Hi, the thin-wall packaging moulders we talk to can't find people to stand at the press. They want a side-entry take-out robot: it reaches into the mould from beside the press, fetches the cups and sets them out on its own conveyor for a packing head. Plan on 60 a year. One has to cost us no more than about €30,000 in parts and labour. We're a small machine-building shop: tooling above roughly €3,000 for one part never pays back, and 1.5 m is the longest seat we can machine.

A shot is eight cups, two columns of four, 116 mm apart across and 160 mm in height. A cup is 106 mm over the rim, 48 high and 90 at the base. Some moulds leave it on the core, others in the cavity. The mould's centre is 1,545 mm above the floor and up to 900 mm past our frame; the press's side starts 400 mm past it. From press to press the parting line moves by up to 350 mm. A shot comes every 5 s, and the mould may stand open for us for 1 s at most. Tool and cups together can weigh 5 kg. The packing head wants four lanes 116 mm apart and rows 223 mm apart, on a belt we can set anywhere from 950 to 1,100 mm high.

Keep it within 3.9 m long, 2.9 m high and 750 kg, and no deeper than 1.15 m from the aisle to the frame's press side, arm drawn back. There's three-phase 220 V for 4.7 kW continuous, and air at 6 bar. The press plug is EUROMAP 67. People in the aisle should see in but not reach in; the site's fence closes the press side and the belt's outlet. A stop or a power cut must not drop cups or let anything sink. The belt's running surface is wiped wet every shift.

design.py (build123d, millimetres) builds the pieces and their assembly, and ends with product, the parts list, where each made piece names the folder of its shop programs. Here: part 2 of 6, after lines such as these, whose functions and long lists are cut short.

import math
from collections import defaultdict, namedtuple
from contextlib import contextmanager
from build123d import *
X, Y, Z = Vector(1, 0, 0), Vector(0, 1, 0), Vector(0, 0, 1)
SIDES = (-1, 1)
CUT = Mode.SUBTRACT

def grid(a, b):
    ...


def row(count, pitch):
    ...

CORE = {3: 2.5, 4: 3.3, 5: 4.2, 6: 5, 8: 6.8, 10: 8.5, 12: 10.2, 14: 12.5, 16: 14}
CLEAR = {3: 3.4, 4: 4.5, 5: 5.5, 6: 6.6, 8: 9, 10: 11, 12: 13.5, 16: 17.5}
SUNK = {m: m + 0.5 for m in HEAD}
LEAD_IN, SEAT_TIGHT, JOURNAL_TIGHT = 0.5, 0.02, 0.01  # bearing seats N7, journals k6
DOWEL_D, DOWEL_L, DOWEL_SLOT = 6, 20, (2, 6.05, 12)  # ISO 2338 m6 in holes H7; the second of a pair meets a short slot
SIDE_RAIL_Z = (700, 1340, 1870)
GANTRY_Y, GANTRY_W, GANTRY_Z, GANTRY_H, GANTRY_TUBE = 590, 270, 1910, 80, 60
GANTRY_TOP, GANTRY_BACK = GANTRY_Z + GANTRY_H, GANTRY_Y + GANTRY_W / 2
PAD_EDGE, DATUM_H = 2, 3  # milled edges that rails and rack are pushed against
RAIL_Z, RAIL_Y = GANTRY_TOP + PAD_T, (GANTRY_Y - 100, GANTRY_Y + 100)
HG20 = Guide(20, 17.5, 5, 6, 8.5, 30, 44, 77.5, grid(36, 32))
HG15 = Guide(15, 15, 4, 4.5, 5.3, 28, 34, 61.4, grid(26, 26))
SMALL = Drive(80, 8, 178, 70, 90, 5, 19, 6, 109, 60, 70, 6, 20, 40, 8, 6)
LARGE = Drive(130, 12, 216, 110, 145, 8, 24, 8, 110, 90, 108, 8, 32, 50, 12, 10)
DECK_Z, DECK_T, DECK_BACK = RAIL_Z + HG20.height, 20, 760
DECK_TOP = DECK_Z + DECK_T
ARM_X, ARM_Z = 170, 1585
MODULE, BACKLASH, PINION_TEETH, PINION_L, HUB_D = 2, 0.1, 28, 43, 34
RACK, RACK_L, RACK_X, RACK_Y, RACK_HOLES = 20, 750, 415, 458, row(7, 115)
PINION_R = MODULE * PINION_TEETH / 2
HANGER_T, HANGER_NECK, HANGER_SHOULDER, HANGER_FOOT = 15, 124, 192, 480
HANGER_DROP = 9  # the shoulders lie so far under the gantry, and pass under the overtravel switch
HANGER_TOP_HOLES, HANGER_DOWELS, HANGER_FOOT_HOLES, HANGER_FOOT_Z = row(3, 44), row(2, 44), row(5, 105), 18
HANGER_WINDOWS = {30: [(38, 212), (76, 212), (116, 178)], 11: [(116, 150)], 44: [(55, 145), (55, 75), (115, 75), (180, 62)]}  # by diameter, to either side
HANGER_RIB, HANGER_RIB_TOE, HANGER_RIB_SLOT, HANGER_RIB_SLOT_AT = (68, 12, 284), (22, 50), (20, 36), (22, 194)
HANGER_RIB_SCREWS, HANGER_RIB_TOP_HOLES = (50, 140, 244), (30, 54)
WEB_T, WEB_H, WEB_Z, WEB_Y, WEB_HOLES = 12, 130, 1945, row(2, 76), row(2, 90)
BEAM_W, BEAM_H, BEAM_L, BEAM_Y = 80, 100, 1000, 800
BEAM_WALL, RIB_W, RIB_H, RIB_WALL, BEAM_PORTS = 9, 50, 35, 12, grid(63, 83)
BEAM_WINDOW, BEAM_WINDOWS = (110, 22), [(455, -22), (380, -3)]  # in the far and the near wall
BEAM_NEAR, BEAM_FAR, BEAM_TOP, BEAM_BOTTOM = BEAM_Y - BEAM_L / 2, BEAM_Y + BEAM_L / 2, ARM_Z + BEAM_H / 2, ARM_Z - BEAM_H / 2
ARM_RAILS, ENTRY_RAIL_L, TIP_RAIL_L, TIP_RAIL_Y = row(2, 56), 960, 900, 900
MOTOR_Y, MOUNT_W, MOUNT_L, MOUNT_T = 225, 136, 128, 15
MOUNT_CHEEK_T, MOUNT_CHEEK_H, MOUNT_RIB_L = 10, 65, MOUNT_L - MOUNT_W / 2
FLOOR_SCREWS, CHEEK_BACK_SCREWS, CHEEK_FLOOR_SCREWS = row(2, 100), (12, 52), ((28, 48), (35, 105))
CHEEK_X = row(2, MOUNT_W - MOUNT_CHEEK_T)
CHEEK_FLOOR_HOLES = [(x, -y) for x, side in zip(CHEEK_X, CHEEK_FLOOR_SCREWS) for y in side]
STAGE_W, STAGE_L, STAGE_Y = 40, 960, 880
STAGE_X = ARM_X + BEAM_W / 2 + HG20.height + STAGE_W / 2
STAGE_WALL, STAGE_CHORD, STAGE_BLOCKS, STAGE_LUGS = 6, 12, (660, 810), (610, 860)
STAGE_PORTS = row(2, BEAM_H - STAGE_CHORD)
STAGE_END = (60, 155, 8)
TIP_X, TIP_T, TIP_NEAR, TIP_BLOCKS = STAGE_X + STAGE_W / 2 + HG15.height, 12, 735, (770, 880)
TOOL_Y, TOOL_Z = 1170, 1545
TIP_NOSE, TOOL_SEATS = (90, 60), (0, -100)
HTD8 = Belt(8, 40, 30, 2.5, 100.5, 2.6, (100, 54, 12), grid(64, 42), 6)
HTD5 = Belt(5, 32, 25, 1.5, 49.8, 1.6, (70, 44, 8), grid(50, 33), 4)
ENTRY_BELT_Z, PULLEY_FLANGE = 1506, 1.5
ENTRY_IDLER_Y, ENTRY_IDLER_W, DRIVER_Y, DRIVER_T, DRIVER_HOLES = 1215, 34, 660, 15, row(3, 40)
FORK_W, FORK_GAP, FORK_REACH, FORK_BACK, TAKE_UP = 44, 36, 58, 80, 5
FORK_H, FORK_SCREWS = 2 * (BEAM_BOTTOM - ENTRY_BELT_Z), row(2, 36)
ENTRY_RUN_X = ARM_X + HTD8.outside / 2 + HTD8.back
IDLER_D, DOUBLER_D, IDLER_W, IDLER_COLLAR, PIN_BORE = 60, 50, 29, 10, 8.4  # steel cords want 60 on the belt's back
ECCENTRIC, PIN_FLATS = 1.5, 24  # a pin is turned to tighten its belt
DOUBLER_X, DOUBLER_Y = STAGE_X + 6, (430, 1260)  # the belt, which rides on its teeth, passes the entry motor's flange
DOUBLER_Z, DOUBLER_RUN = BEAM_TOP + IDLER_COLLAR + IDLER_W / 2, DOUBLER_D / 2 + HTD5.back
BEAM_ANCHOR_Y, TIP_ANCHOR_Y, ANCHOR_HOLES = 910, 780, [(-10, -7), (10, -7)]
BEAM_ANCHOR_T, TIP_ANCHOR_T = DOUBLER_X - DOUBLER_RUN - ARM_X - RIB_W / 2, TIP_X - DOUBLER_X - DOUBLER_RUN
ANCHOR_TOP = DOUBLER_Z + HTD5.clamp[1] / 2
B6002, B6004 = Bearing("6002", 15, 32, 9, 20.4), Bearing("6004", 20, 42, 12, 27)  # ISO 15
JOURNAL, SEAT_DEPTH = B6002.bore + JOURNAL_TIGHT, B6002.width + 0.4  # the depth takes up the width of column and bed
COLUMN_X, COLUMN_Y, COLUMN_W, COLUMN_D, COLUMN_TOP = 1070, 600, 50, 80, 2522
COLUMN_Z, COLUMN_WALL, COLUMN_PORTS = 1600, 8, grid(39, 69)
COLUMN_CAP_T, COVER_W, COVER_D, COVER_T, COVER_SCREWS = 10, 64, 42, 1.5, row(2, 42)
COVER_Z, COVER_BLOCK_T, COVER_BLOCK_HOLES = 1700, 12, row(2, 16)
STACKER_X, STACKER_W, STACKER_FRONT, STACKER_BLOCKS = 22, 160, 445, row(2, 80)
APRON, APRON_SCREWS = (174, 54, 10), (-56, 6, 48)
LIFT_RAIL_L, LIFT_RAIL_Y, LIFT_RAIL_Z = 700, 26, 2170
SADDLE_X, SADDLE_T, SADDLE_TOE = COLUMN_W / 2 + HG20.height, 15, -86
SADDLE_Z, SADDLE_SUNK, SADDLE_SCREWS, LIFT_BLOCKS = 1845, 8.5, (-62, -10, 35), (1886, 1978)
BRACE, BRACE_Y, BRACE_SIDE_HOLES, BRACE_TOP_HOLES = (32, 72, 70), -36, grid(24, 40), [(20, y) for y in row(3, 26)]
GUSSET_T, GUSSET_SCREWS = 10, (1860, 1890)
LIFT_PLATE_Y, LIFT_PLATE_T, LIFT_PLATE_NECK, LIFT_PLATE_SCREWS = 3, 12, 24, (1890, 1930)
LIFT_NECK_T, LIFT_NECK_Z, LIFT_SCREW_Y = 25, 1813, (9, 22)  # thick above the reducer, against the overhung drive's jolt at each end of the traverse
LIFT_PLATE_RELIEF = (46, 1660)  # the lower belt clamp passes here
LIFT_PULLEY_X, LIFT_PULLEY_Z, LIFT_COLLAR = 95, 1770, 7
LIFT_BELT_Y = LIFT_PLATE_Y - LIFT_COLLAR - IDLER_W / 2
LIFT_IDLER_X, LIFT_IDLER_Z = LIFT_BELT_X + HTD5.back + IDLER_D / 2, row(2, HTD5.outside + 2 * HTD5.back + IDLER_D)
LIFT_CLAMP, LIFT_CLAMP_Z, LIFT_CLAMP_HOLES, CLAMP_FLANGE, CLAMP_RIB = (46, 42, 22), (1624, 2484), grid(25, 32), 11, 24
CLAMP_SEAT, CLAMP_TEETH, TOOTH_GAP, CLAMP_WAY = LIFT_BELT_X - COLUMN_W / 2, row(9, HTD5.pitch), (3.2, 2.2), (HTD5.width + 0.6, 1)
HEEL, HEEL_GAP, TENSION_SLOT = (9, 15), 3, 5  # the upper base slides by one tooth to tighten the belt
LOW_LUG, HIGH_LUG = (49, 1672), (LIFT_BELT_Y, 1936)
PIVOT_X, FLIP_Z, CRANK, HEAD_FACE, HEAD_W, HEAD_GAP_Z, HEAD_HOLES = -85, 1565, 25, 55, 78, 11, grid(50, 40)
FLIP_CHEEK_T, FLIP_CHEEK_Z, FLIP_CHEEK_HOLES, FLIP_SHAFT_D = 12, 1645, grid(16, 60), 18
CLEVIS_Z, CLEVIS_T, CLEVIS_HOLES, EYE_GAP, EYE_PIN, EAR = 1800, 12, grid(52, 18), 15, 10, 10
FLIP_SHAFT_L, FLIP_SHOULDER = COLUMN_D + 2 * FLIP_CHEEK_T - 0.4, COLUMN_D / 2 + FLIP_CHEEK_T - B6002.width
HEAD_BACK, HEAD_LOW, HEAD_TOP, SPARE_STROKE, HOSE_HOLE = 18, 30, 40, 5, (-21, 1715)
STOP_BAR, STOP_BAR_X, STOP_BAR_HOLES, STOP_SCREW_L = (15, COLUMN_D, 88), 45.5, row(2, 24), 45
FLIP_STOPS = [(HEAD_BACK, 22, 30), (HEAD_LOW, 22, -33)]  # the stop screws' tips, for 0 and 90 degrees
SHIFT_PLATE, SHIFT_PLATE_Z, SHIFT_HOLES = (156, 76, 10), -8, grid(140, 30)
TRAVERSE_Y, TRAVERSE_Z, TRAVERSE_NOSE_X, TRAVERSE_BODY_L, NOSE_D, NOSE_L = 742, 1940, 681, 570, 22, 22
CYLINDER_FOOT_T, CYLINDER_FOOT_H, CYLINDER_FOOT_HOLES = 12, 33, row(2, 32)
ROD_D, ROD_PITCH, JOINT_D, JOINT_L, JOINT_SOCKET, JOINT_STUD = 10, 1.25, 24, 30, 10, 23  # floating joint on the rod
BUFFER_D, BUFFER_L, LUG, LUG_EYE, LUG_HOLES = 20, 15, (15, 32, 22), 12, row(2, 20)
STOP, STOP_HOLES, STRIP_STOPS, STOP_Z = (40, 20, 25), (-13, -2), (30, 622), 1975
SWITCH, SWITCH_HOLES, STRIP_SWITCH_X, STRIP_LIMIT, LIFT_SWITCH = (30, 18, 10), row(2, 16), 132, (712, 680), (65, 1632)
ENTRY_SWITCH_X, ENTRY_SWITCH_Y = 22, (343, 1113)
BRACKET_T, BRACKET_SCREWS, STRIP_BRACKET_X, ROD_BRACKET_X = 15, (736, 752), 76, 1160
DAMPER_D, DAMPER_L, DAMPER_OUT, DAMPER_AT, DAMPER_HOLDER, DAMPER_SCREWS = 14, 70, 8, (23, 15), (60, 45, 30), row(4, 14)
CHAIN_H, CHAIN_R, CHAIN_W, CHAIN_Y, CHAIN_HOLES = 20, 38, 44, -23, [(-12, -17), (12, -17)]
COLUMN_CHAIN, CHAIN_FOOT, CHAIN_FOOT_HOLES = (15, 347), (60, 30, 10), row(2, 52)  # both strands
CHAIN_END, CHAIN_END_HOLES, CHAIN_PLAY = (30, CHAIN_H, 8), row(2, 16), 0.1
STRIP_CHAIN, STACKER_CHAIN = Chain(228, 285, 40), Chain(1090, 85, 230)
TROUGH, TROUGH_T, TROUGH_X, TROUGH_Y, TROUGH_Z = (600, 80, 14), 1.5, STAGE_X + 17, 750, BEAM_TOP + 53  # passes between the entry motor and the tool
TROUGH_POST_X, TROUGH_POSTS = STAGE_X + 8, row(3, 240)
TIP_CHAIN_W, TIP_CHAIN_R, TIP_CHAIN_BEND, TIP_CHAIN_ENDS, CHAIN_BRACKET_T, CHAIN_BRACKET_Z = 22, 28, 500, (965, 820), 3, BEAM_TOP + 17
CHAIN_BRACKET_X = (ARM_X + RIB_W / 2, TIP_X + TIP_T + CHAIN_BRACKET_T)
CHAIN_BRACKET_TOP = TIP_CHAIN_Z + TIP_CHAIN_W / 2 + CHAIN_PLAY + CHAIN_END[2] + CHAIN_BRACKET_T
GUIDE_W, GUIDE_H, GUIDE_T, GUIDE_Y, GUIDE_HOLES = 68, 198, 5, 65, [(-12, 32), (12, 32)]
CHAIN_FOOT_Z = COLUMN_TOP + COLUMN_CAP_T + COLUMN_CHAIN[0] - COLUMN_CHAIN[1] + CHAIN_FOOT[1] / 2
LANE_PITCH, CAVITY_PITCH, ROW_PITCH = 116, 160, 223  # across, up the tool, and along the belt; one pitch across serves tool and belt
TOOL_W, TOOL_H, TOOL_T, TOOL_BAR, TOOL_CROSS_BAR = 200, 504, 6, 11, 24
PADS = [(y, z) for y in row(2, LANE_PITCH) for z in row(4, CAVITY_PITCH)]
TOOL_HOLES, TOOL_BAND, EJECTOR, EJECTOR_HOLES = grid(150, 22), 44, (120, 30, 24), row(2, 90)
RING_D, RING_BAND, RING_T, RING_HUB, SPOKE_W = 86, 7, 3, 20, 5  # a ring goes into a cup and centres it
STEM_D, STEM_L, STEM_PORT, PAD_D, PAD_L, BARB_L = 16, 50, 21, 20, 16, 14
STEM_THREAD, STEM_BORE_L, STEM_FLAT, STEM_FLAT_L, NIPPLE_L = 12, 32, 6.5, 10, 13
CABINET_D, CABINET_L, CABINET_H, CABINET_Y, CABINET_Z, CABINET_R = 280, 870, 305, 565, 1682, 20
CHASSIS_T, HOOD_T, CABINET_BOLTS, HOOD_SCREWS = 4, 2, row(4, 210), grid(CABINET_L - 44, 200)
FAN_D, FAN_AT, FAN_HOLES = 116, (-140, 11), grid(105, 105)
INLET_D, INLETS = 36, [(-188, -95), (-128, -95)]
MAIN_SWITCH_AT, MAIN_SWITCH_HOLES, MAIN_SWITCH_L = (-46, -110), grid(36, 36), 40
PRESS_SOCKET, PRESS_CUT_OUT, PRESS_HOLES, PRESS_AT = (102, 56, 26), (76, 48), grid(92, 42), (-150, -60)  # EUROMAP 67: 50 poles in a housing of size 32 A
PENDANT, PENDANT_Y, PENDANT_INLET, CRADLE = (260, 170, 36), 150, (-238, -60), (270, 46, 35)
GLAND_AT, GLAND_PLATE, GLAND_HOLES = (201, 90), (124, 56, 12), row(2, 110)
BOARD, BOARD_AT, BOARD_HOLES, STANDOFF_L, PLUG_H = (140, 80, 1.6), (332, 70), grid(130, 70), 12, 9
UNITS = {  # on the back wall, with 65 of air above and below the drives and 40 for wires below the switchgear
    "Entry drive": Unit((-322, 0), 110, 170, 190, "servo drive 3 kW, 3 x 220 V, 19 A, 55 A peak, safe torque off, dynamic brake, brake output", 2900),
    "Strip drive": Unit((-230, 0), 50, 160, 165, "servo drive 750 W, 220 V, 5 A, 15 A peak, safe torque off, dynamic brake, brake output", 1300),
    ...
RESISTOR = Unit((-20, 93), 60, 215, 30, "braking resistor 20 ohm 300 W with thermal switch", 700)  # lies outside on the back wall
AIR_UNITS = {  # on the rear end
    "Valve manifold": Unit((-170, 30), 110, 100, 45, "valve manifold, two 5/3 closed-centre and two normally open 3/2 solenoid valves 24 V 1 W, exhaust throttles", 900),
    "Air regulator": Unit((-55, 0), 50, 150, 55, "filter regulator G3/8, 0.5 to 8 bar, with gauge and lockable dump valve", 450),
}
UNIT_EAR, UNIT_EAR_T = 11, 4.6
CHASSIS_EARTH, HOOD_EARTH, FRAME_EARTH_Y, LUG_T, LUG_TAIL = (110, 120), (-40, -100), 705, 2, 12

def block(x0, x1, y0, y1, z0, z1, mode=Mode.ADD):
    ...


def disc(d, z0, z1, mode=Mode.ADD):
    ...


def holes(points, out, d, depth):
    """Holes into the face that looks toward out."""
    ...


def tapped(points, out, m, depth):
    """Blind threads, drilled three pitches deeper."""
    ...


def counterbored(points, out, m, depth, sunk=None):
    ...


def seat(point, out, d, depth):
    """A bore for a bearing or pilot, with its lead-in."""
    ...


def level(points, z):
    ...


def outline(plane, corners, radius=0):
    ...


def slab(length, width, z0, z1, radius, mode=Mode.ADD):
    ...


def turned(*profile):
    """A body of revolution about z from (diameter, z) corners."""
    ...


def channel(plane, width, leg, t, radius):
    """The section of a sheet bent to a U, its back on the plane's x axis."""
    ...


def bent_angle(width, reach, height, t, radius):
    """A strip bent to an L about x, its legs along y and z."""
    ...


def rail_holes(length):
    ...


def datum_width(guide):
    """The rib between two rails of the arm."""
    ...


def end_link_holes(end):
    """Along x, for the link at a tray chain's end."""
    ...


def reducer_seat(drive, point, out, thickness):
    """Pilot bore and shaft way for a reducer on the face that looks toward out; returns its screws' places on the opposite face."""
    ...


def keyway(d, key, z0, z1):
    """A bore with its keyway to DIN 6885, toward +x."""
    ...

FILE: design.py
def make_pinion():
    """Teeth from z = 0, hub on top."""
    base, root, tip = PINION_R * math.cos(math.radians(20)), PINION_R - 1.25 * MODULE, PINION_R + MODULE

    def flank(r, tooth, side):
        roll = math.acos(min(base / r, 1))
        half = (math.pi * MODULE / 2 - BACKLASH) / (2 * PINION_R) + math.tan(math.radians(20)) - math.radians(20) - math.tan(roll) + roll
        angle = 2 * math.pi * tooth / PINION_TEETH + side * half
        return r * math.cos(angle), r * math.sin(angle)

    with BuildPart() as p:
        with BuildSketch():
            with BuildLine():
                for k in range(PINION_TEETH):
                    for s in SIDES:
                        Line(flank(root, k, s), flank(base, k, s))
                        ThreePointArc(flank(base, k, s), flank(PINION_R, k, s), flank(tip, k, s))
                    RadiusArc(flank(tip, k, -1), flank(tip, k, 1), -tip)
                    RadiusArc(flank(root, k, 1), flank(root, k + 1, -1), -root)
            make_face()
        extrude(amount=RACK)
        disc(HUB_D, RACK, PINION_L)
        keyway(SMALL.out_d, SMALL.key, 0, PINION_L)
    return p.part


def make_hanger():
    """Origin: the middle of its foot."""
    top, shoulder, t = DECK_Z - BEAM_TOP, GANTRY_Z - BEAM_TOP - HANGER_DROP, HANGER_T / 2
    half = [(HANGER_FOOT / 2, 0), (HANGER_FOOT / 2, 30), (HANGER_SHOULDER / 2, shoulder - 6), (HANGER_NECK / 2, shoulder), (HANGER_NECK / 2, top)]
    with BuildPart() as p:
        with BuildSketch(Plane.YZ) as sketch:
            Polygon(*half, *[(-y, z) for y, z in half[::-1]], align=None)
            fillet(sketch.vertices().filter_by(lambda v: 1 < v.Y < top - 1), 12)
        extrude(amount=t, both=True)
        for d, centres in HANGER_WINDOWS.items():
            holes([(t, s * y, z) for y, z in centres for s in SIDES], X, d, HANGER_T)
        counterbored([(-t, 0, top - z) for z in HANGER_RIB_SCREWS], -X, 6, HANGER_T)
        holes([(t, y, HANGER_FOOT_Z) for y in HANGER_FOOT_HOLES], X, CLEAR[8], HANGER_T)
        holes([(t, y, WEB_Z - BEAM_TOP + z) for y in WEB_Y for z in WEB_HOLES], X, CLEAR[6], HANGER_T)
        tapped([(0, y, top) for y in HANGER_TOP_HOLES], Z, 8, 22)
        holes([(0, y, top) for y in HANGER_DOWELS], Z, DOWEL_D, DOWEL_L / 2 + 3)
    return p.part


def make_hanger_rib():
    """Braces the hanger against the strip stroke. Origin: the corner between hanger and carriage."""
    (reach, t, height), (toe, rise), (x, z) = HANGER_RIB, HANGER_RIB_TOE, HANGER_RIB_SLOT_AT
    with BuildPart() as p:
        with BuildSketch(Plane.XZ) as sketch:
            Polygon((0, 0), (0, -height), (toe, -height), (reach, rise - height), (reach, 0), align=None)
            fillet(sketch.vertices().filter_by(lambda v: v.X > 1 and v.Y < -1), 12)
            with Locations((x, -z)):
                SlotOverall(*HANGER_RIB_SLOT[::-1], rotation=90, mode=CUT)
        extrude(amount=t / 2, both=True)
        tapped([(0, 0, -z) for z in HANGER_RIB_SCREWS], -X, 6, 14)
        tapped([(x, 0, 0) for x in HANGER_RIB_TOP_HOLES], Z, 6, 19)
    return p.part


def make_hanger_web():
    with BuildPart() as p:
        Box(RIB_W, WEB_T, WEB_H)
        for s in SIDES:
            tapped([(s * RIB_W / 2, 0, z) for z in WEB_HOLES], X * s, 6, 17)
    return p.part


def striker(bottom):
    """Hangs behind the gantry from a carriage and meets its stops. Origin: the carriage's rear lower edge."""
    with BuildPart() as p:
        block(-BRACKET_T / 2, BRACKET_T / 2, -32, 0, bottom - DECK_Z, 0)
        tapped([(0, y - DECK_BACK, 0) for y in BRACKET_SCREWS], Z, 6, 15)
    return p.part


def make_strip_bracket():
    return striker(STOP_Z - 10)


def make_rod_bracket():
    with BuildPart() as p:
        add(striker(TRAVERSE_Z - 14))
        holes([(BRACKET_T / 2, TRAVERSE_Y - DECK_BACK, TRAVERSE_Z - DECK_Z)], X, CLEAR[ROD_D], BRACKET_T)
    return p.part


def make_stop_block():
    length, width, height = STOP
    with BuildPart() as p:
        block(-length / 2, length / 2, -width / 2, width / 2, 0, height)
        counterbored([(x, 0, height) for x in STOP_HOLES], Z, 5, height)
        tapped([(length / 2, 0, height / 2)], X, 6, 12)
    return p.part


def make_damper_holder():
    length, width, height = DAMPER_HOLDER
    with BuildPart() as p:
        block(-length / 2, length / 2, -STOP[1] / 2, width - STOP[1] / 2, 0, height)
        counterbored([(x, 0, height) for x in DAMPER_SCREWS], Z, 6, height)
        holes([(length / 2, *DAMPER_AT)], X, DAMPER_D, length)
    return p.part


def make_stop_lug():
    length, width, height = LUG
    with BuildPart() as p:
        block(-length / 2, length / 2, -width / 2, width / 2, 0, height)
        counterbored([(0, y, height) for y in LUG_HOLES], Z, 5, height)
        holes([(length / 2, 0, LUG_EYE)], X, 6, length)
    return p.part


# ---------------------------------------------------------------- entry arm

def make_beam():
    w, h = BEAM_W / 2, BEAM_H / 2
    with BuildPart() as p:
        with BuildSketch(Plane.XZ):
            RectangleRounded(BEAM_W, BEAM_H, 2)
            with Locations((0, h)):
                Rectangle(RIB_W, RIB_H, align=(Align.CENTER, Align.MIN))
                RectangleRounded(RIB_W - 2 * RIB_WALL, RIB_H - 8, 3, align=(Align.CENTER, Align.MIN), mode=CUT)
            RectangleRounded(BEAM_W - 2 * BEAM_WALL, BEAM_H - 2 * BEAM_WALL, 1, mode=CUT)
            with Locations(*BEAM_PORTS):
                RectangleRounded(15, 15, 3)
            with Locations((w, 0)):
                Rectangle(2 * DATUM_H, datum_width(HG20))
        extrude(amount=BEAM_L / 2, both=True)
        holes([(w, y, z) for y in rail_holes(ENTRY_RAIL_L) for z in ARM_RAILS], X, HG20.screw, BEAM_WALL)
        for s, (y, z) in zip(SIDES, BEAM_WINDOWS):
            with BuildSketch(Plane.YZ):
                with Locations((y - BEAM_Y, z)):
                    SlotOverall(*BEAM_WINDOW)
            extrude(amount=s * BEAM_W, mode=CUT)
        for s in SIDES:
            holes([(s * RIB_W / 2, GANTRY_Y - BEAM_Y + y, h + HANGER_FOOT_Z) for y in HANGER_FOOT_HOLES], X * s, 8, RIB_WALL)
            tapped([(x, s * BEAM_L / 2, z) for x, z in BEAM_PORTS], Y * s, 8, 22)
        holes([(RIB_W / 2, BEAM_ANCHOR_Y - BEAM_Y + y, DOUBLER_Z - ARM_Z + z) for y, z in ANCHOR_HOLES], X, 6, RIB_WALL)
        holes([(RIB_W / 2, TIP_CHAIN_ENDS[0] - BEAM_Y + y, CHAIN_BRACKET_Z - ARM_Z) for y in CHAIN_END_HOLES], X, 5, RIB_WALL)
        holes([(ENTRY_SWITCH_X, end - BEAM_Y + y, -h) for end in ENTRY_SWITCH_Y for y in SWITCH_HOLES], -Z, 3, BEAM_WALL)
    return p.part


BUFFER_X = BEAM_W / 2 + HG20.height - LUG_EYE


def make_mount_back():
    """Origin: on the beam's axis, at its near end."""
    h = BEAM_H / 2
    with BuildPart() as p:
        block(-MOUNT_W / 2, MOUNT_W / 2, -MOUNT_T, 0, -h, h)
        counterbored([(x, -MOUNT_T, z) for x, z in BEAM_PORTS], -Y, 8, MOUNT_T)
        holes([(x, 0, MOUNT_T / 2 - h) for x in FLOOR_SCREWS], Y, CLEAR[6], MOUNT_T)
        holes([(x, 0, MOUNT_T - h + z) for x in CHEEK_X for z in CHEEK_BACK_SCREWS], Y, CLEAR[5], MOUNT_T)
        holes([(BUFFER_X, 0, 0)], Y, 6, MOUNT_T)
    return p.part


def make_mount_floor():
    """Origin: the middle of its rear lower edge."""
    with BuildPart() as p:
        block(-MOUNT_W / 2, MOUNT_W / 2, -MOUNT_L, 0, 0, MOUNT_T)
        fillet(p.edges().filter_by(Axis.Z).sort_by_distance((-MOUNT_W, -MOUNT_L, 0))[0], MOUNT_W / 2)
        holes(reducer_seat(LARGE, (0, MOTOR_Y - BEAM_NEAR + MOUNT_T, MOUNT_T), Z, MOUNT_T), -Z, CLEAR[LARGE.out_screw], MOUNT_T)
        holes(level(CHEEK_FLOOR_HOLES, 0), -Z, CLEAR[5], MOUNT_T)
        tapped([(x, 0, MOUNT_T / 2) for x in FLOOR_SCREWS], Y, 6, 18)
    return p.part


def mount_side(front, floor_screws):
    """Ties the mount's floor to its back."""
    with BuildPart() as p:
        extrude(outline(Plane.YZ, [(0, 0), (0, MOUNT_CHEEK_H), *front]), MOUNT_CHEEK_T / 2, both=True)
        tapped([(0, 0, z) for z in CHEEK_BACK_SCREWS], Y, 5, 13)
        tapped([(0, -y, 0) for y in floor_screws], -Z, 5, 13)
    return p.part


def make_mount_rib():
    return mount_side([(-20, MOUNT_CHEEK_H), (-MOUNT_RIB_L, 20), (-MOUNT_RIB_L, 0)], CHEEK_FLOOR_SCREWS[0])


def make_mount_cheek():
    return mount_side([(-MOUNT_L, MOUNT_CHEEK_H), (-MOUNT_L, 0)], CHEEK_FLOOR_SCREWS[1])


def make_beam_end():
    """Origin: on the beam's axis, at its far end."""
    w, h, belt = BEAM_W / 2, BEAM_H / 2, ENTRY_BELT_Z - ARM_Z
    with BuildPart() as p:
        extrude(outline(Plane.XZ, [(-w, h), (-w, -h), (-FORK_W / 2, belt - FORK_H / 2), (FORK_W / 2, belt - FORK_H / 2), (MOUNT_W / 2, -20), (MOUNT_W / 2, h)], 3), -MOUNT_T)
        counterbored([(x, MOUNT_T, z) for x, z in BEAM_PORTS], Y, 8, MOUNT_T)
        holes([(0, MOUNT_T, belt + z) for z in FORK_SCREWS], Y, CLEAR[8], MOUNT_T)
        holes([(0, MOUNT_T, belt)], Y, 8, MOUNT_T)
        holes([(BUFFER_X, MOUNT_T, 0)], Y, 6, MOUNT_T)
    return p.part


def make_tension_fork():
    """Origin: the middle of the idler."""
    w, h = FORK_W / 2, FORK_H / 2
    with BuildPart() as p:
        block(-w, w, -w, FORK_BACK, -h, h)
        with BuildSketch(Plane.YZ):
            RectangleRounded(2 * FORK_REACH, FORK_GAP, 7)
        extrude(amount=w, both=True, mode=CUT)
        holes([(0, 0, h)], Z, B6004.bore, FORK_H)
        tapped([(0, FORK_BACK, z) for z in FORK_SCREWS], Y, 8, 14)
        holes([(-w, 0, -(FORK_H + FORK_GAP) / 4)], -X, 6, w)
    return p.part


def make_fork_axle():
    d, h = B6004.bore - 0.02, FORK_H / 2 - 0.5
    with BuildPart() as p:
        turned((0, -h), (d - 2, -h), (d, 1 - h), (d, h - 1), (d - 2, h), (0, h))
    return p.part


def idler(d, width, bearing, flange):
    """A plain wheel with a bearing seat at each end, standing on z = 0."""
    bore, deep, rim = bearing.outside - SEAT_TIGHT, bearing.width, d + 2 * flange
    tread = [(rim, 0), (rim, PULLEY_FLANGE), (d, PULLEY_FLANGE)] if flange else [(d - 2 * LEAD_IN, 0), (d, LEAD_IN)]
    half = [(bore - 4, deep), (bore, deep), (bore, LEAD_IN), (bore + 2 * LEAD_IN, 0), *tread]
    with BuildPart() as p:
        turned(*half, *[(across, width - z) for across, z in half[::-1]])
    return p.part


def make_entry_idler():
    return idler(HTD8.outside, ENTRY_IDLER_W, B6004, 3)


def make_doubling_idler():
    return idler(DOUBLER_D, IDLER_W, B6002, 2.5)


def make_lift_idler():
    return idler(IDLER_D, IDLER_W, B6002, 0)


def idler_pin(collar, eccentric):
    top, d = collar + IDLER_W - 0.5, B6002.bore - 0.01
    with BuildPart() as p:
        turned((0, 0), (28, 0), (28, collar - 2), (d + 4, collar - 2), (d + 4, collar), (d, collar), (d, top - LEAD_IN), (d - 2 * LEAD_IN, top), (0, top))
        holes([(eccentric, 0, top)], Z, PIN_BORE, top)
    return p.part


def make_idler_pin():
    with BuildPart() as p:
        add(idler_pin(IDLER_COLLAR, ECCENTRIC))
        for s in SIDES:
            block(-PIN_FLATS, PIN_FLATS, s * PIN_FLATS / 2, s * PIN_FLATS, 0, IDLER_COLLAR, CUT)
    return p.part


def make_lift_pin():
    return idler_pin(LIFT_COLLAR, 0)


def make_stage_driver():
    """The angle between the entry belt and the stage. Origin: the middle of the belt's back."""
    (length, width, _), top, reach = HTD8.clamp, BEAM_BOTTOM - ENTRY_BELT_Z, STAGE_X - ENTRY_RUN_X
    with BuildPart() as p:
        with BuildSketch(Plane.XZ):
            Polygon((0, -width / 2), (DRIVER_T, -width / 2), (DRIVER_T, top - DRIVER_T), (reach + 15, top - DRIVER_T), (reach + 15, top), (0, top), align=None)
        extrude(amount=length / 2, both=True)
        holes([(0, y, z) for y, z in HTD8.clamp_holes if z < 0], -X, HTD8.screw, DRIVER_T)
        tapped([(0, y, z) for y, z in HTD8.clamp_holes if z > 0], -X, HTD8.screw, DRIVER_T + 1)
        holes([(reach, y, top) for y in DRIVER_HOLES], Z, CLEAR[8], DRIVER_T)
    return p.part


def belt_anchor(thickness):
    """Carries a clamp plate on its top face."""
    length, width, _ = HTD5.clamp
    with BuildPart() as p:
        slab(length, width, 0, thickness, 2)
        counterbored(level(ANCHOR_HOLES, thickness), Z, 6, thickness)
        tapped(level(HTD5.clamp_holes, thickness), Z, HTD5.screw, 11)
    return p.part


def make_beam_anchor():
    return belt_anchor(BEAM_ANCHOR_T)


def make_tip_anchor():
    return belt_anchor(TIP_ANCHOR_T)


def make_stage():
    w, h = STAGE_W / 2, BEAM_H / 2
    with BuildPart() as p:
        with BuildSketch(Plane.XZ):
            RectangleRounded(STAGE_W, BEAM_H, 2)
            RectangleRounded(STAGE_W - 2 * STAGE_WALL, 11, 2, mode=CUT)
            with Locations(*[(0, z) for z in ARM_RAILS]):
                RectangleRounded(STAGE_W - 2 * STAGE_WALL, 2 * (h - STAGE_CHORD - ARM_RAILS[1]), 2, mode=CUT)
            with Locations((w, 0)):
                Rectangle(2 * DATUM_H, datum_width(HG15))
        extrude(amount=STAGE_L / 2, both=True)
        counterbored([(w + DATUM_H, b - STAGE_Y + y, r + z) for b in STAGE_BLOCKS for r in ARM_RAILS for y, z in HG20.holes], X, 5, STAGE_W + DATUM_H, SUNK[5] + DATUM_H)
        holes([(w, TIP_RAIL_Y - STAGE_Y + y, z) for y in rail_holes(TIP_RAIL_L) for z in ARM_RAILS], X, HG15.screw, STAGE_WALL)
        tapped([(-w, y - STAGE_Y, z) for y in STAGE_LUGS for z in LUG_HOLES], -X, 5, 12)
        holes([(DOUBLER_X + ECCENTRIC - STAGE_X, y - STAGE_Y, h) for y in DOUBLER_Y], Z, 8, STAGE_CHORD)
        holes([(TROUGH_POST_X - STAGE_X, TROUGH_Y - STAGE_Y + y, h) for y in TROUGH_POSTS], Z, 6, STAGE_CHORD)
        holes([(0, DRIVER_Y - STAGE_Y + y, -h) for y in DRIVER_HOLES], -Z, 8, STAGE_CHORD)
        for s in SIDES:
            tapped([(0, s * STAGE_L / 2, z) for z in STAGE_PORTS], Y * s, 6, 15)
    return p.part


def make_chain_trough():
    """Rides on the stage, as the bend of the tip's chain does."""
    length, width, height = TROUGH
    with BuildPart() as p:
        extrude(channel(Plane.YZ, width, height, TROUGH_T, TROUGH_T), length / 2, both=True)
        holes([(x, TROUGH_X - TROUGH_POST_X, TROUGH_T) for x in TROUGH_POSTS], Z, CLEAR[6], TROUGH_T)
    return p.part


CHAIN_REACH = [abs(TROUGH_X + s * TIP_CHAIN_R - x) for s, x in zip(SIDES, CHAIN_BRACKET_X)]


def chain_bracket(reach):
    """Holds an end of the tip's chain, and ends over its own strand so that the two pass each other. Lies on its top."""
    t, drop = CHAIN_BRACKET_T, CHAIN_BRACKET_TOP - CHAIN_BRACKET_Z
    with BuildPart() as p:
        bent_angle(CHAIN_END[0] + 4, reach + CHAIN_H / 2, drop + 10, t, t)
        holes([(x, t, drop) for x in CHAIN_END_HOLES], Y, CLEAR[5], t)
        holes([(x, reach, t) for x in CHAIN_END_HOLES], Z, CLEAR[4], t)
    return p.part


def make_chain_bracket():
    return chain_bracket(CHAIN_REACH[0])


def make_tip_chain_bracket():
    return chain_bracket(CHAIN_REACH[1])


def stage_plate(height):
    """Keeps the tip on its rails if the belt breaks. Origin: on the stage's axis."""
    width, _, t = STAGE_END
    with BuildPart() as p:
        with BuildSketch(Plane.XZ):
            with Locations((-STAGE_W / 2, BEAM_H / 2)):
                RectangleRounded(width, height, 4, align=(Align.MIN, Align.MAX))
        extrude(amount=t / 2, both=True)
        holes([(0, t / 2, z) for z in STAGE_PORTS], Y, CLEAR[6], t)
    return p.part


def make_stage_end():
    return stage_plate(STAGE_END[1])


def make_tip_stop():
    return stage_plate(BEAM_H)


def make_tip_plate():
    """Origin: its inner face, on the arm's axis above the middle of the tool."""
    near, ear, h, top = TIP_NEAR - TOOL_Y, TIP_ANCHOR_Y - TOOL_Y, BEAM_H / 2, ANCHOR_TOP - ARM_Z
    chain, drop, (nose, height) = TIP_CHAIN_ENDS[1] - TOOL_Y, TOOL_Z - ARM_Z, TIP_NOSE
    corners = [(near, drop - height / 2), (nose, drop - height / 2), (nose, drop + height / 2), (chain + 90, h), (chain + 25, top), (near, top)]
    with BuildPart() as p:
        extrude(outline(Plane.YZ, corners, 8), TIP_T)
        counterbored([(TIP_T, b - TOOL_Y + y, r + z) for b in TIP_BLOCKS for r in ARM_RAILS for y, z in HG15.holes], X, 4, TIP_T)
        holes([(TIP_T, ear + y, DOUBLER_Z - ARM_Z + z) for y, z in ANCHOR_HOLES], X, 6, TIP_T)
        holes([(TIP_T, middle + y, drop + z) for middle in TOOL_SEATS for y, z in TOOL_HOLES], X, 6, TIP_T)
        holes([(TIP_T, chain + y, CHAIN_BRACKET_Z - ARM_Z) for y in CHAIN_END_HOLES], X, 5, TIP_T)
    return p.part


# ---------------------------------------------------------------- tools

def make_tool_frame():
    """A truss in the xy plane, its back on z = 0."""
    w, b = TOOL_W / 2 - TOOL_BAR, TOOL_BAR / 2
    inner, outer, foot = (CAVITY_PITCH + TOOL_CROSS_BAR) / 2, TOOL_H / 2 - TOOL_CROSS_BAR, 2 * TOOL_BAR
    windows = [[(b, inner), (foot, inner), (w - TOOL_BAR, outer), (b, outer)], [(foot + TOOL_BAR, inner), (w, inner), (w, outer)],
               [(b, TOOL_BAND / 2), (w, TOOL_BAND / 2), (w, inner - TOOL_CROSS_BAR), (b, inner - TOOL_CROSS_BAR)]]
    with BuildPart() as p:
        slab(TOOL_W, TOOL_H, 0, TOOL_T, 6)
        for i, j in grid(2, 2):
            for corners in windows:
                extrude(outline(Plane.XY, [(i * x, j * y) for x, y in corners], 3), TOOL_T, mode=CUT)
        holes(level(PADS + TOOL_HOLES, TOOL_T), Z, CLEAR[6], TOOL_T)
        holes([(x, 0, TOOL_T) for x in EJECTOR_HOLES], Z, 4, TOOL_T)
    return p.part


def make_pad_stem():
    """The bore joins the side port to the pad, and stops short of the fixing thread. The fitting's gasket seals on the flat."""
    with BuildPart() as p:
        turned((0, 0), (STEM_D - 1, 0), (STEM_D, LEAD_IN), (STEM_D, STEM_L - LEAD_IN), (STEM_D - 1, STEM_L), (0, STEM_L))
        tapped([(0, 0, 0)], -Z, 6, STEM_THREAD)
        holes([(0, 0, STEM_L)], Z, CORE[6], STEM_BORE_L)
        holes([(0, 0, STEM_L)], Z, 6, STEM_THREAD)
        block(STEM_FLAT, STEM_D, -STEM_D, STEM_D, STEM_PORT - STEM_FLAT_L / 2, STEM_PORT + STEM_FLAT_L / 2, CUT)
        holes([(STEM_FLAT, 0, STEM_PORT)], X, 5, STEM_FLAT - 1)
    return p.part


def make_ring():
    with BuildPart() as p:
        with BuildSketch() as sketch:
            Circle(RING_D / 2)
            Circle(RING_D / 2 - RING_BAND, mode=CUT)
            Circle(RING_HUB / 2)
            with PolarLocations(RING_D / 4, 4):
                Rectangle(RING_D / 2 - RING_BAND, SPOKE_W)
            fillet(sketch.vertices().filter_by(lambda v: math.hypot(v.X, v.Y) < RING_D / 2 - 1), 3)
            Circle(CLEAR[6] / 2, mode=CUT)
        extrude(amount=RING_T)
    return p.part


# ---------------------------------------------------------------- stacker

def make_stacker_plate():
    """Origin: underside, on the column's axis."""
    front = STACKER_FRONT - COLUMN_Y
    with BuildPart() as p:
        block(STACKER_X - STACKER_W / 2, STACKER_X + STACKER_W / 2, front, DECK_BACK - COLUMN_Y, 0, DECK_T)
        extrude(outline(Plane.XY, [(-37, -87), (SADDLE_X, -87), (SADDLE_X, GUIDE_Y + 2), (-37, GUIDE_Y + 2)], 7), DECK_T, mode=CUT)
        counterbored([(STACKER_X + b + x, r - COLUMN_Y + y, DECK_T) for b in STACKER_BLOCKS for r in RAIL_Y for x, y in HG20.holes], Z, 5, DECK_T)
        counterbored([(SADDLE_X + SADDLE_T / 2, y, DECK_T) for y in SADDLE_SCREWS], Z, 6, DECK_T)
        counterbored([(SADDLE_X + SADDLE_T + LIFT_PLATE_NECK / 2, y, DECK_T) for y in LIFT_SCREW_Y], Z, 6, DECK_T)
        counterbored([(SADDLE_X + SADDLE_T + x, BRACE_Y + y, DECK_T) for x, y in BRACE_TOP_HOLES], Z, 6, DECK_T)
        counterbored([(ROD_BRACKET_X - COLUMN_X, y - COLUMN_Y, DECK_T) for y in BRACKET_SCREWS], Z, 6, DECK_T)
        tapped([(x, GUIDE_Y + y, DECK_T) for x, y in GUIDE_HOLES], Z, 5, 12)
        tapped([(STACKER_X + x, front, DECK_T / 2) for x in APRON_SCREWS], -Y, 5, 14)
        tapped([(x - COLUMN_X, DECK_BACK - COLUMN_Y, DECK_T / 2) for x in end_link_holes(STACKER_CHAIN.x)], Y, 5, 14)
    return p.part


def make_apron():
    """Closes the carriage toward the front. Origin: the middle of the plate's front upper edge."""
    length, height, t = APRON
    half = [(STACKER_W / 2, 0), (length / 2, -height / 2), (length / 2, -height)]
    with BuildPart() as p:
        extrude(outline(Plane.XZ, half + [(-x, z) for x, z in half[::-1]], 2), t)
        counterbored([(x, -t, -DECK_T / 2) for x in APRON_SCREWS], -Y, 5, t)
        holes([(0, -t, -28)], -Y, 11, t)
    return p.part


def make_saddle():
    """Carries the lift's blocks. Origin: its lower edge, on the blocks' side."""
    top, toe = DECK_Z - SADDLE_Z, GANTRY_Z - SADDLE_Z - 6
    notch = [(LIFT_BELT_Y + y, 15) for y in row(2, IDLER_W + 6)]  # over the upper idler
    with BuildPart() as p:
        extrude(outline(Plane.YZ, [(SADDLE_TOE, 0), (-46, 0), *notch, (6, 6), (60, 6), (60, top), (-72, top), (-72, toe + 10), (SADDLE_TOE, toe)]), SADDLE_T)
        fillet([p.edges().filter_by(Axis.X).sort_by_distance((0, *corner))[0] for corner in (*notch, (-72, toe + 10))], 8)
        counterbored([(SADDLE_T, LIFT_RAIL_Y + y, b + z - SADDLE_Z) for b in LIFT_BLOCKS for z, y in HG20.holes], X, 5, SADDLE_T, SADDLE_SUNK)
        holes([(SADDLE_T, y, z - SADDLE_Z) for y in LIFT_SCREW_Y for z in LIFT_PLATE_SCREWS], X, 6, SADDLE_T)
        holes([(SADDLE_T, HIGH_LUG[0] + y, HIGH_LUG[1] - SADDLE_Z) for y in LUG_HOLES], X, 5, SADDLE_T)
        holes([(SADDLE_T, BRACE_Y + y, top - BRACE[2] / 2 + z) for y, z in BRACE_SIDE_HOLES], X, 8, SADDLE_T)
        tapped([(SADDLE_T / 2, y, top) for y in SADDLE_SCREWS], Z, 6, 19)
        tapped([(SADDLE_T / 2, SADDLE_TOE, z - SADDLE_Z) for z in GUSSET_SCREWS], -Y, 5, 14)
    return p.part


def make_saddle_brace():
    """Ties the saddle's back to the carriage against the traverse's jolts. Origin: the middle of its edge in that corner."""
    reach, width, height = BRACE
    with BuildPart() as p:
        block(0, reach, -width / 2, width / 2, -height, 0)
        holes([(reach, y, z - height / 2) for y, z in BRACE_SIDE_HOLES], X, CLEAR[8], reach)
        tapped(level(BRACE_TOP_HOLES, 0), Z, 6, 19)
    return p.part


def make_gusset():
    """Origin: on the saddle's toe, at its lower edge."""
    top = GANTRY_Z - SADDLE_Z - 4
    with BuildPart() as p:
        extrude(outline(Plane.XZ, [(-75, top), (-15, -70), (32, -70), (32, top)], 3), GUSSET_T)
        counterbored([(0, -GUSSET_T, z - SADDLE_Z) for z in GUSSET_SCREWS], -Y, 5, GUSSET_T)
    return p.part

def make_lift_plate():
    """Carries the lift's drive. Origin: its front face, on the pulley's axis."""
    def spot(x, z):
        return x - LIFT_PULLEY_X, 0, z - LIFT_PULLEY_Z

    back = SADDLE_X + SADDLE_T
    neck, (side, over) = back + LIFT_PLATE_NECK, LIFT_PLATE_RELIEF
    corners = [(side, 1612), (80, 1612), (140, 1725), (140, 1820), (neck, 1880), (neck, DECK_Z), (back, DECK_Z), (back, SADDLE_Z - 3), (28, SADDLE_Z - 3), (28, over), (side, over)]
    with BuildPart() as p:
        with BuildSketch(Plane.XZ) as sketch:
            Polygon(*[spot(x, z)[::2] for x, z in corners], align=None)
            fillet(sketch.vertices().filter_by(lambda v: v.Y < DECK_Z - LIFT_PULLEY_Z - 1), 7)
        extrude(amount=-LIFT_PLATE_T)
        with BuildSketch(Plane.XZ):
            add(sketch.sketch_local)
            with Locations(spot(back, LIFT_NECK_Z)[::2]):
                Rectangle(SMALL.square, DECK_Z - LIFT_NECK_Z, align=(Align.MIN, Align.MIN), mode=Mode.INTERSECT)
        extrude(amount=-LIFT_NECK_T)
        counterbored(reducer_seat(SMALL, (0, LIFT_PLATE_T, 0), Y, LIFT_PLATE_T), -Y, SMALL.out_screw, LIFT_PLATE_T, 2)
        holes([spot(LIFT_IDLER_X, LIFT_PULLEY_Z + z) for z in LIFT_IDLER_Z], -Y, 8, LIFT_PLATE_T)
        holes([spot(LOW_LUG[0] + x, LOW_LUG[1]) for x in LUG_HOLES], -Y, 5, LIFT_PLATE_T)
        holes([spot(LIFT_SWITCH[0], LIFT_SWITCH[1] + z) for z in SWITCH_HOLES], -Y, 3, LIFT_PLATE_T)
        holes([Vector(spot(neck, z)) + Y * (y - LIFT_PLATE_Y) for y in LIFT_SCREW_Y for z in LIFT_PLATE_SCREWS], X, CLEAR[6], LIFT_PLATE_NECK)
        tapped([Vector(spot((back + neck) / 2, DECK_Z)) + Y * (y - LIFT_PLATE_Y) for y in LIFT_SCREW_Y], Z, 6, 19)
    return p.part


def make_column():
    """Origin: the middle of its lower end."""
    w, d, length = COLUMN_W / 2, COLUMN_D / 2, COLUMN_TOP - COLUMN_Z
    with BuildPart() as p:
        with BuildSketch():
            RectangleRounded(COLUMN_W, COLUMN_D, 2)
            RectangleRounded(COLUMN_W - 2 * COLUMN_WALL, COLUMN_D - 2 * COLUMN_WALL, 3, mode=CUT)
        extrude(amount=length)
        holes([(w, LIFT_RAIL_Y, LIFT_RAIL_Z + z - COLUMN_Z) for z in rail_holes(LIFT_RAIL_L)], X, HG20.screw, COLUMN_WALL)
        clamps = [(w, LIFT_BELT_Y + y, c + z - COLUMN_Z) for c in LIFT_CLAMP_Z for z, y in LIFT_CLAMP_HOLES]
        tapped([point for point in clamps if point[1] < LIFT_BELT_Y], X, 4, 11)
        holes([point for point in clamps if point[1] > LIFT_BELT_Y], X, 4, COLUMN_WALL)
        holes([(-w, HOSE_HOLE[0], HOSE_HOLE[1] - COLUMN_Z)], -X, 15, COLUMN_WALL)
        holes([(-w, y, CLEVIS_Z + z - COLUMN_Z) for y, z in CLEVIS_HOLES], -X, 6, COLUMN_WALL)
        for s in SIDES:
            holes([(x, s * d, FLIP_CHEEK_Z + z - COLUMN_Z) for x, z in FLIP_CHEEK_HOLES], Y * s, 6, COLUMN_WALL)
        holes([(x, -d, COVER_Z + COVER_BLOCK_T / 2 - COLUMN_Z) for x in COVER_BLOCK_HOLES], -Y, 5, COLUMN_WALL)
        tapped(level(COLUMN_PORTS, length), Z, 4, 13)
    return p.part


COVER_FRONT = -COLUMN_D / 2 - COVER_D


def make_column_cap():
    with BuildPart() as p:
        block(-COVER_W / 2, COLUMN_W / 2 + HEEL[1] + 2, COVER_FRONT + COVER_T, COLUMN_D / 2, 0, COLUMN_CAP_T)
        holes([((COLUMN_W + HEEL[1]) / 2, LIFT_BELT_Y, COLUMN_CAP_T)], Z, CLEAR[6], COLUMN_CAP_T)
        with BuildSketch():
            with Locations((0, CHAIN_Y)):
                SlotOverall(34, 14)
        extrude(amount=COLUMN_CAP_T, mode=CUT)
        counterbored(level(COLUMN_PORTS, COLUMN_CAP_T), Z, 4, COLUMN_CAP_T)
        holes([(x, CHAIN_Y + y, COLUMN_CAP_T) for x, y in CHAIN_HOLES], Z, 4, COLUMN_CAP_T)
        tapped([(x, COVER_FRONT + COVER_T, COLUMN_CAP_T / 2) for x in COVER_SCREWS], -Y, 4, 11)
    return p.part


def make_cover_block():
    w, front = COVER_W / 2 - 4, COVER_T - COVER_D
    with BuildPart() as p:
        block(-w, w, front, 0, -COVER_BLOCK_T / 2, COVER_BLOCK_T / 2)
        counterbored([(x, front, 0) for x in COVER_BLOCK_HOLES], -Y, 5, -front, 8)
        tapped([(x, front, 0) for x in COVER_SCREWS], -Y, 4, 11)
    return p.part


def make_column_cover():
    """Origin: the middle of its front lower edge."""
    length, tab = COLUMN_TOP - COVER_Z, COVER_W / 2 - 2 * COVER_T - 1
    with BuildPart() as p:
        extrude(channel(Plane.XY, COVER_W, COVER_D, COVER_T, COVER_T), length)
        block(-tab, tab, 0, COVER_T, length, length + COLUMN_CAP_T)
        holes([(x, 0, z) for x in COVER_SCREWS for z in (COVER_BLOCK_T / 2, length + COLUMN_CAP_T / 2)], -Y, CLEAR[4], COVER_T)
    return p.part


def make_chain_guide():
    with BuildPart() as p:
        bent_angle(GUIDE_W, 44, GUIDE_H, GUIDE_T, 7)
        holes([(x, 0, CHAIN_FOOT_Z - DECK_TOP) for x in CHAIN_FOOT_HOLES], -Y, CLEAR[4], GUIDE_T)
        holes(level(GUIDE_HOLES, GUIDE_T), Z, CLEAR[5], GUIDE_T)
    return p.part


def make_lift_clamp():
    """Presses the belt's back in a way too shallow to bottom, with its screws beside the belt; the rib meets the buffer."""
    (length, width, height), (way, rim) = LIFT_CLAMP, CLAMP_WAY
    with BuildPart() as p:
        slab(length, width, -rim, CLAMP_FLANGE, 2)
        block(-length, length, -way / 2, way / 2, -rim, 0, CUT)
        slab(length, CLAMP_RIB, CLAMP_FLANGE, height, 2)
        holes(level(LIFT_CLAMP_HOLES, CLAMP_FLANGE), Z, CLEAR[4], CLAMP_FLANGE + rim)
    return p.part


def tooth_gaps():
    for x in CLAMP_TEETH:
        block(x - TOOTH_GAP[0] / 2, x + TOOTH_GAP[0] / 2, -LIFT_CLAMP[1], LIFT_CLAMP[1], CLAMP_SEAT - TOOTH_GAP[1], CLAMP_SEAT, CUT)


def make_clamp_base():
    """Takes nine teeth of the belt's lower end."""
    length, width, _ = LIFT_CLAMP
    with BuildPart() as p:
        block(-length / 2, length / 2, -width / 2, width / 2, 0, CLAMP_SEAT)
        tooth_gaps()
        holes(level(LIFT_CLAMP_HOLES, CLAMP_SEAT), Z, CLEAR[4], CLAMP_SEAT)
    return p.part


def make_tension_base():
    """Takes the belt's upper end. A screw in its heel draws it up under the loosened clamp."""
    (length, width, _), (thick, high) = LIFT_CLAMP, HEEL
    end = length / 2 + HEEL_GAP + thick
    with BuildPart() as p:
        block(-length / 2, end, -width / 2, width / 2, 0, CLAMP_SEAT)
        block(end - thick, end, -width / 2, width / 2, 0, high)
        tooth_gaps()
        with BuildSketch():
            with Locations(*LIFT_CLAMP_HOLES):
                SlotCenterToCenter(HTD5.pitch, TENSION_SLOT)
        extrude(amount=CLAMP_SEAT, mode=CUT)
        holes([(end, 0, high / 2)], X, 6, thick)
    return p.part


def flip_cheek_blank():
    """Origin: on the flip axis, in the plate's middle plane."""
    w, low, t = COLUMN_W / 2, COLUMN_Z - FLIP_Z, FLIP_CHEEK_T / 2
    with BuildPart() as p:
        extrude(outline(Plane.XZ, [(-26, -26), (-w - PIVOT_X, -26), (w - PIVOT_X, low), (w - PIVOT_X, low + 90), (-w - PIVOT_X, low + 90), (-26, 18)], 12), t, both=True)
        holes([(x - PIVOT_X, t, FLIP_CHEEK_Z + z - FLIP_Z) for x, z in FLIP_CHEEK_HOLES], Y, CLEAR[6], FLIP_CHEEK_T)
        holes([(STOP_BAR_X, t, z) for z in STOP_BAR_HOLES], Y, CLEAR[6], FLIP_CHEEK_T)
        holes([(0, t, 0)], Y, B6002.outside - 5, FLIP_CHEEK_T)
    return p.part


def flip_cheek(side):
    with BuildPart() as p:
        add(flip_cheek_blank())
        seat((0, side * FLIP_CHEEK_T / 2, 0), Y * side, B6002.outside - SEAT_TIGHT, SEAT_DEPTH)
    return p.part


def make_front_cheek():
    return flip_cheek(-1)


def make_rear_cheek():
    return flip_cheek(1)


def make_stop_bar():
    """Between the cheeks, behind the head, level with the flip axis."""
    t, width, _ = STOP_BAR
    with BuildPart() as p:
        Box(*STOP_BAR)
        holes([(t / 2, y, z) for _, y, z in FLIP_STOPS], X, 8, t)
        for s in SIDES:
            tapped([(0, s * width / 2, z) for z in STOP_BAR_HOLES], Y * s, 6, 15)
    return p.part


def make_flip_shaft():
    end, shoulder, d = FLIP_SHAFT_L / 2, FLIP_SHOULDER, FLIP_SHAFT_D - 0.03
    journal = [(JOURNAL, shoulder), (JOURNAL, end - LEAD_IN), (JOURNAL - 2 * LEAD_IN, end), (0, end)]
    with BuildPart() as p:
        turned((d - 2 * LEAD_IN, -shoulder), (d, LEAD_IN - shoulder), (d, shoulder), *journal, *[(across, -z) for across, z in journal[::-1]])
        for s in SIDES:
            tapped([(0, 0, s * end)], Z * s, 6, 13)
        holes([(FLIP_SHAFT_D / 2, 0, 0)], X, 6, FLIP_SHAFT_D)
    return p.part


def eye_pin_holes(x, z, width):
    """For a shoulder screw ISO 7379 10 x 25 from -y, across the gap of an eye."""
    holes([(x, width / 2, z)], Y, 8, width / 2)
    holes([(x, -width / 2, z)], -Y, EYE_PIN, width / 2)
    holes([(x, -width / 2, z)], -Y, 17, (width - EYE_GAP) / 2 - EAR)


def make_flip_head():
    """Crank and tool face in one. Origin: on the flip axis."""
    with BuildPart() as p:
        extrude(outline(Plane.XZ, [(-HEAD_FACE, -HEAD_LOW), (HEAD_BACK, -HEAD_LOW), (HEAD_BACK, HEAD_TOP), (-HEAD_FACE, HEAD_TOP)], 3), HEAD_W / 2, both=True)
        block(-HEAD_FACE, HEAD_BACK, -EYE_GAP / 2, EYE_GAP / 2, HEAD_GAP_Z, HEAD_TOP, CUT)
        holes([(0, HEAD_W / 2, 0)], Y, FLIP_SHAFT_D, HEAD_W)
        eye_pin_holes(-CRANK, CRANK, HEAD_W)
        holes([(-CRANK, HEAD_W / 2, CRANK)], Y, CLEAR[8], 15)
        counterbored([(0, 0, -HEAD_LOW)], -Z, 6, HEAD_LOW)
        tapped([(-HEAD_FACE, y, z) for y, z in HEAD_HOLES], -X, 6, 14)
    return p.part


def make_shift_plate():
    """Between the flip head and the side shift's carriage. Origin: on the head's face, level with the flip axis."""
    length, height, t = SHIFT_PLATE
    with BuildPart() as p:
        with BuildSketch():
            with Locations((0, SHIFT_PLATE_Z)):
                RectangleRounded(length, height, 4)
        extrude(amount=t)
        counterbored(level(HEAD_HOLES, t), Z, 6, t)
        holes([(x, TOOL_Z - FLIP_Z + y, t) for x, y in SHIFT_HOLES], Z, CLEAR[5], t)
    return p.part


def make_clevis():
    """Origin: on the cylinder's rear pin."""
    reach, w = CRANK - PIVOT_X - COLUMN_W / 2, 20.5
    half = [(-14, w), (24, w), (40, 10), (reach - CLEVIS_T, 10), (reach - CLEVIS_T, 33), (reach, 33)]
    with BuildPart() as p:
        with BuildSketch() as sketch:
            Polygon(*half, *[(x, -y) for x, y in half[::-1]], align=None)
            fillet(sketch.vertices().filter_by(lambda v: abs(v.Y) < 11), 7)
            with Locations((-4, 0)):
                SlotOverall(52, EYE_GAP, mode=CUT)
        extrude(amount=16, both=True)
        eye_pin_holes(0, 0, 2 * w)
        holes([(reach, y, z) for y, z in CLEVIS_HOLES], X, CLEAR[6], CLEVIS_T)
    return p.part


def make_cylinder_foot():
    with BuildPart() as p:
        block(-CYLINDER_FOOT_T / 2, CYLINDER_FOOT_T / 2, 0, CYLINDER_FOOT_H, -22, 22)
        holes([(CYLINDER_FOOT_T / 2, TRAVERSE_Y - GANTRY_BACK, 0)], X, NOSE_D + 0.2, CYLINDER_FOOT_T)
        counterbored([(0, CYLINDER_FOOT_H, z) for z in CYLINDER_FOOT_HOLES], Y, 5, CYLINDER_FOOT_H, 6)
    return p.part


# ---------------------------------------------------------------- cabinet

def unit_screws(unit):
    return [(0, z) for z in row(2, unit.height + UNIT_EAR)]


def make_chassis():
    """Back wall, both ends and their lips. Origin: the middle of the back wall's outer face."""
    depth, half, h, t = CABINET_D - HOOD_T, CABINET_L / 2, CABINET_H / 2 - HOOD_T, CHASSIS_T
    lug = SIDE_RAIL_Z[2] - CABINET_Z
    with BuildPart() as p:
        with BuildSketch():
            with Locations((-depth / 2, 0)):
                RectangleRounded(depth, CABINET_L, 2 * t)
                RectangleRounded(depth - 2 * t, CABINET_L - 2 * t, t, mode=CUT)
            with Locations((-depth, 0)):
                Rectangle(4 * t, CABINET_L - 64, mode=CUT)
        extrude(amount=h, both=True)
        with BuildSketch(Plane.XZ):
            RectangleRounded(2 * depth, 2 * h, CABINET_R - HOOD_T)
        extrude(amount=half, both=True, mode=Mode.INTERSECT)
        for s in SIDES:
            block(-depth, 2 * t + 2 - depth, -half, half, s * (h - CABINET_R), s * h, CUT)
        block(-t, 0, 12 - half, half - 12, h, lug + 25)
        holes([(0, y, lug) for y in CABINET_BOLTS], X, CLEAR[6], t)
        holes([(0, u.at[0], u.at[1] + z) for u in UNITS.values() for _, z in unit_screws(u)], X, 4, t)
        holes([(0, RESISTOR.at[0] + y, RESISTOR.at[1]) for _, y in unit_screws(RESISTOR)], X, 4, t)
        holes([(0, *CHASSIS_EARTH)], X, 4, t)
        holes([(0, GLAND_AT[0] + y, GLAND_AT[1]) for y in GLAND_HOLES], X, 4, t)
        holes([(0, BOARD_AT[0] + y, BOARD_AT[1] + z) for y, z in BOARD_HOLES], X, 4.2, t)
        with BuildSketch(Plane.YZ):
            with Locations(GLAND_AT):
                RectangleRounded(94, 40, 5)
        extrude(amount=-t, mode=CUT)
        holes([(FAN_AT[0], -half, FAN_AT[1])], -Y, FAN_D, t)
        holes([(FAN_AT[0] + x, -half, FAN_AT[1] + z) for x, z in FAN_HOLES], -Y, CLEAR[4], t)
        holes([(x, -half, z) for x, z in INLETS], -Y, INLET_D + 0.5, t)
        holes([(MAIN_SWITCH_AT[0], -half, MAIN_SWITCH_AT[1])], -Y, CLEAR[12], t)
        holes([(MAIN_SWITCH_AT[0] + x, -half, MAIN_SWITCH_AT[1] + z) for x, z in MAIN_SWITCH_HOLES], -Y, CLEAR[4], t)
        holes([(PENDANT_INLET[0], half, PENDANT_INLET[1])], Y, INLET_D + 0.5, t)
        holes([(PRESS_AT[0] + x, half, PRESS_AT[1] + z) for x, z in PRESS_HOLES], Y, 4, t)
        x, z = AIR_UNITS["Valve manifold"].at
        holes([(x, half, z)], Y, 30, t)  # for the valves' plug
        holes([(u.at[0], half, u.at[1] + z) for u in AIR_UNITS.values() for _, z in unit_screws(u)], Y, 4, t)
        with BuildSketch(Plane.XZ.offset(-half)):  # air outlet and press socket
            with Locations(*[(x - depth / 2, z) for x in row(14, 14) for z in row(2, 232)]):
                SlotOverall(44, 7, rotation=90)
            with Locations(PRESS_AT):
                RectangleRounded(*PRESS_CUT_OUT, 3)
        extrude(amount=t, mode=CUT)
        holes([(-depth, y, z) for y, z in HOOD_SCREWS], -X, 4, t)
    return p.part
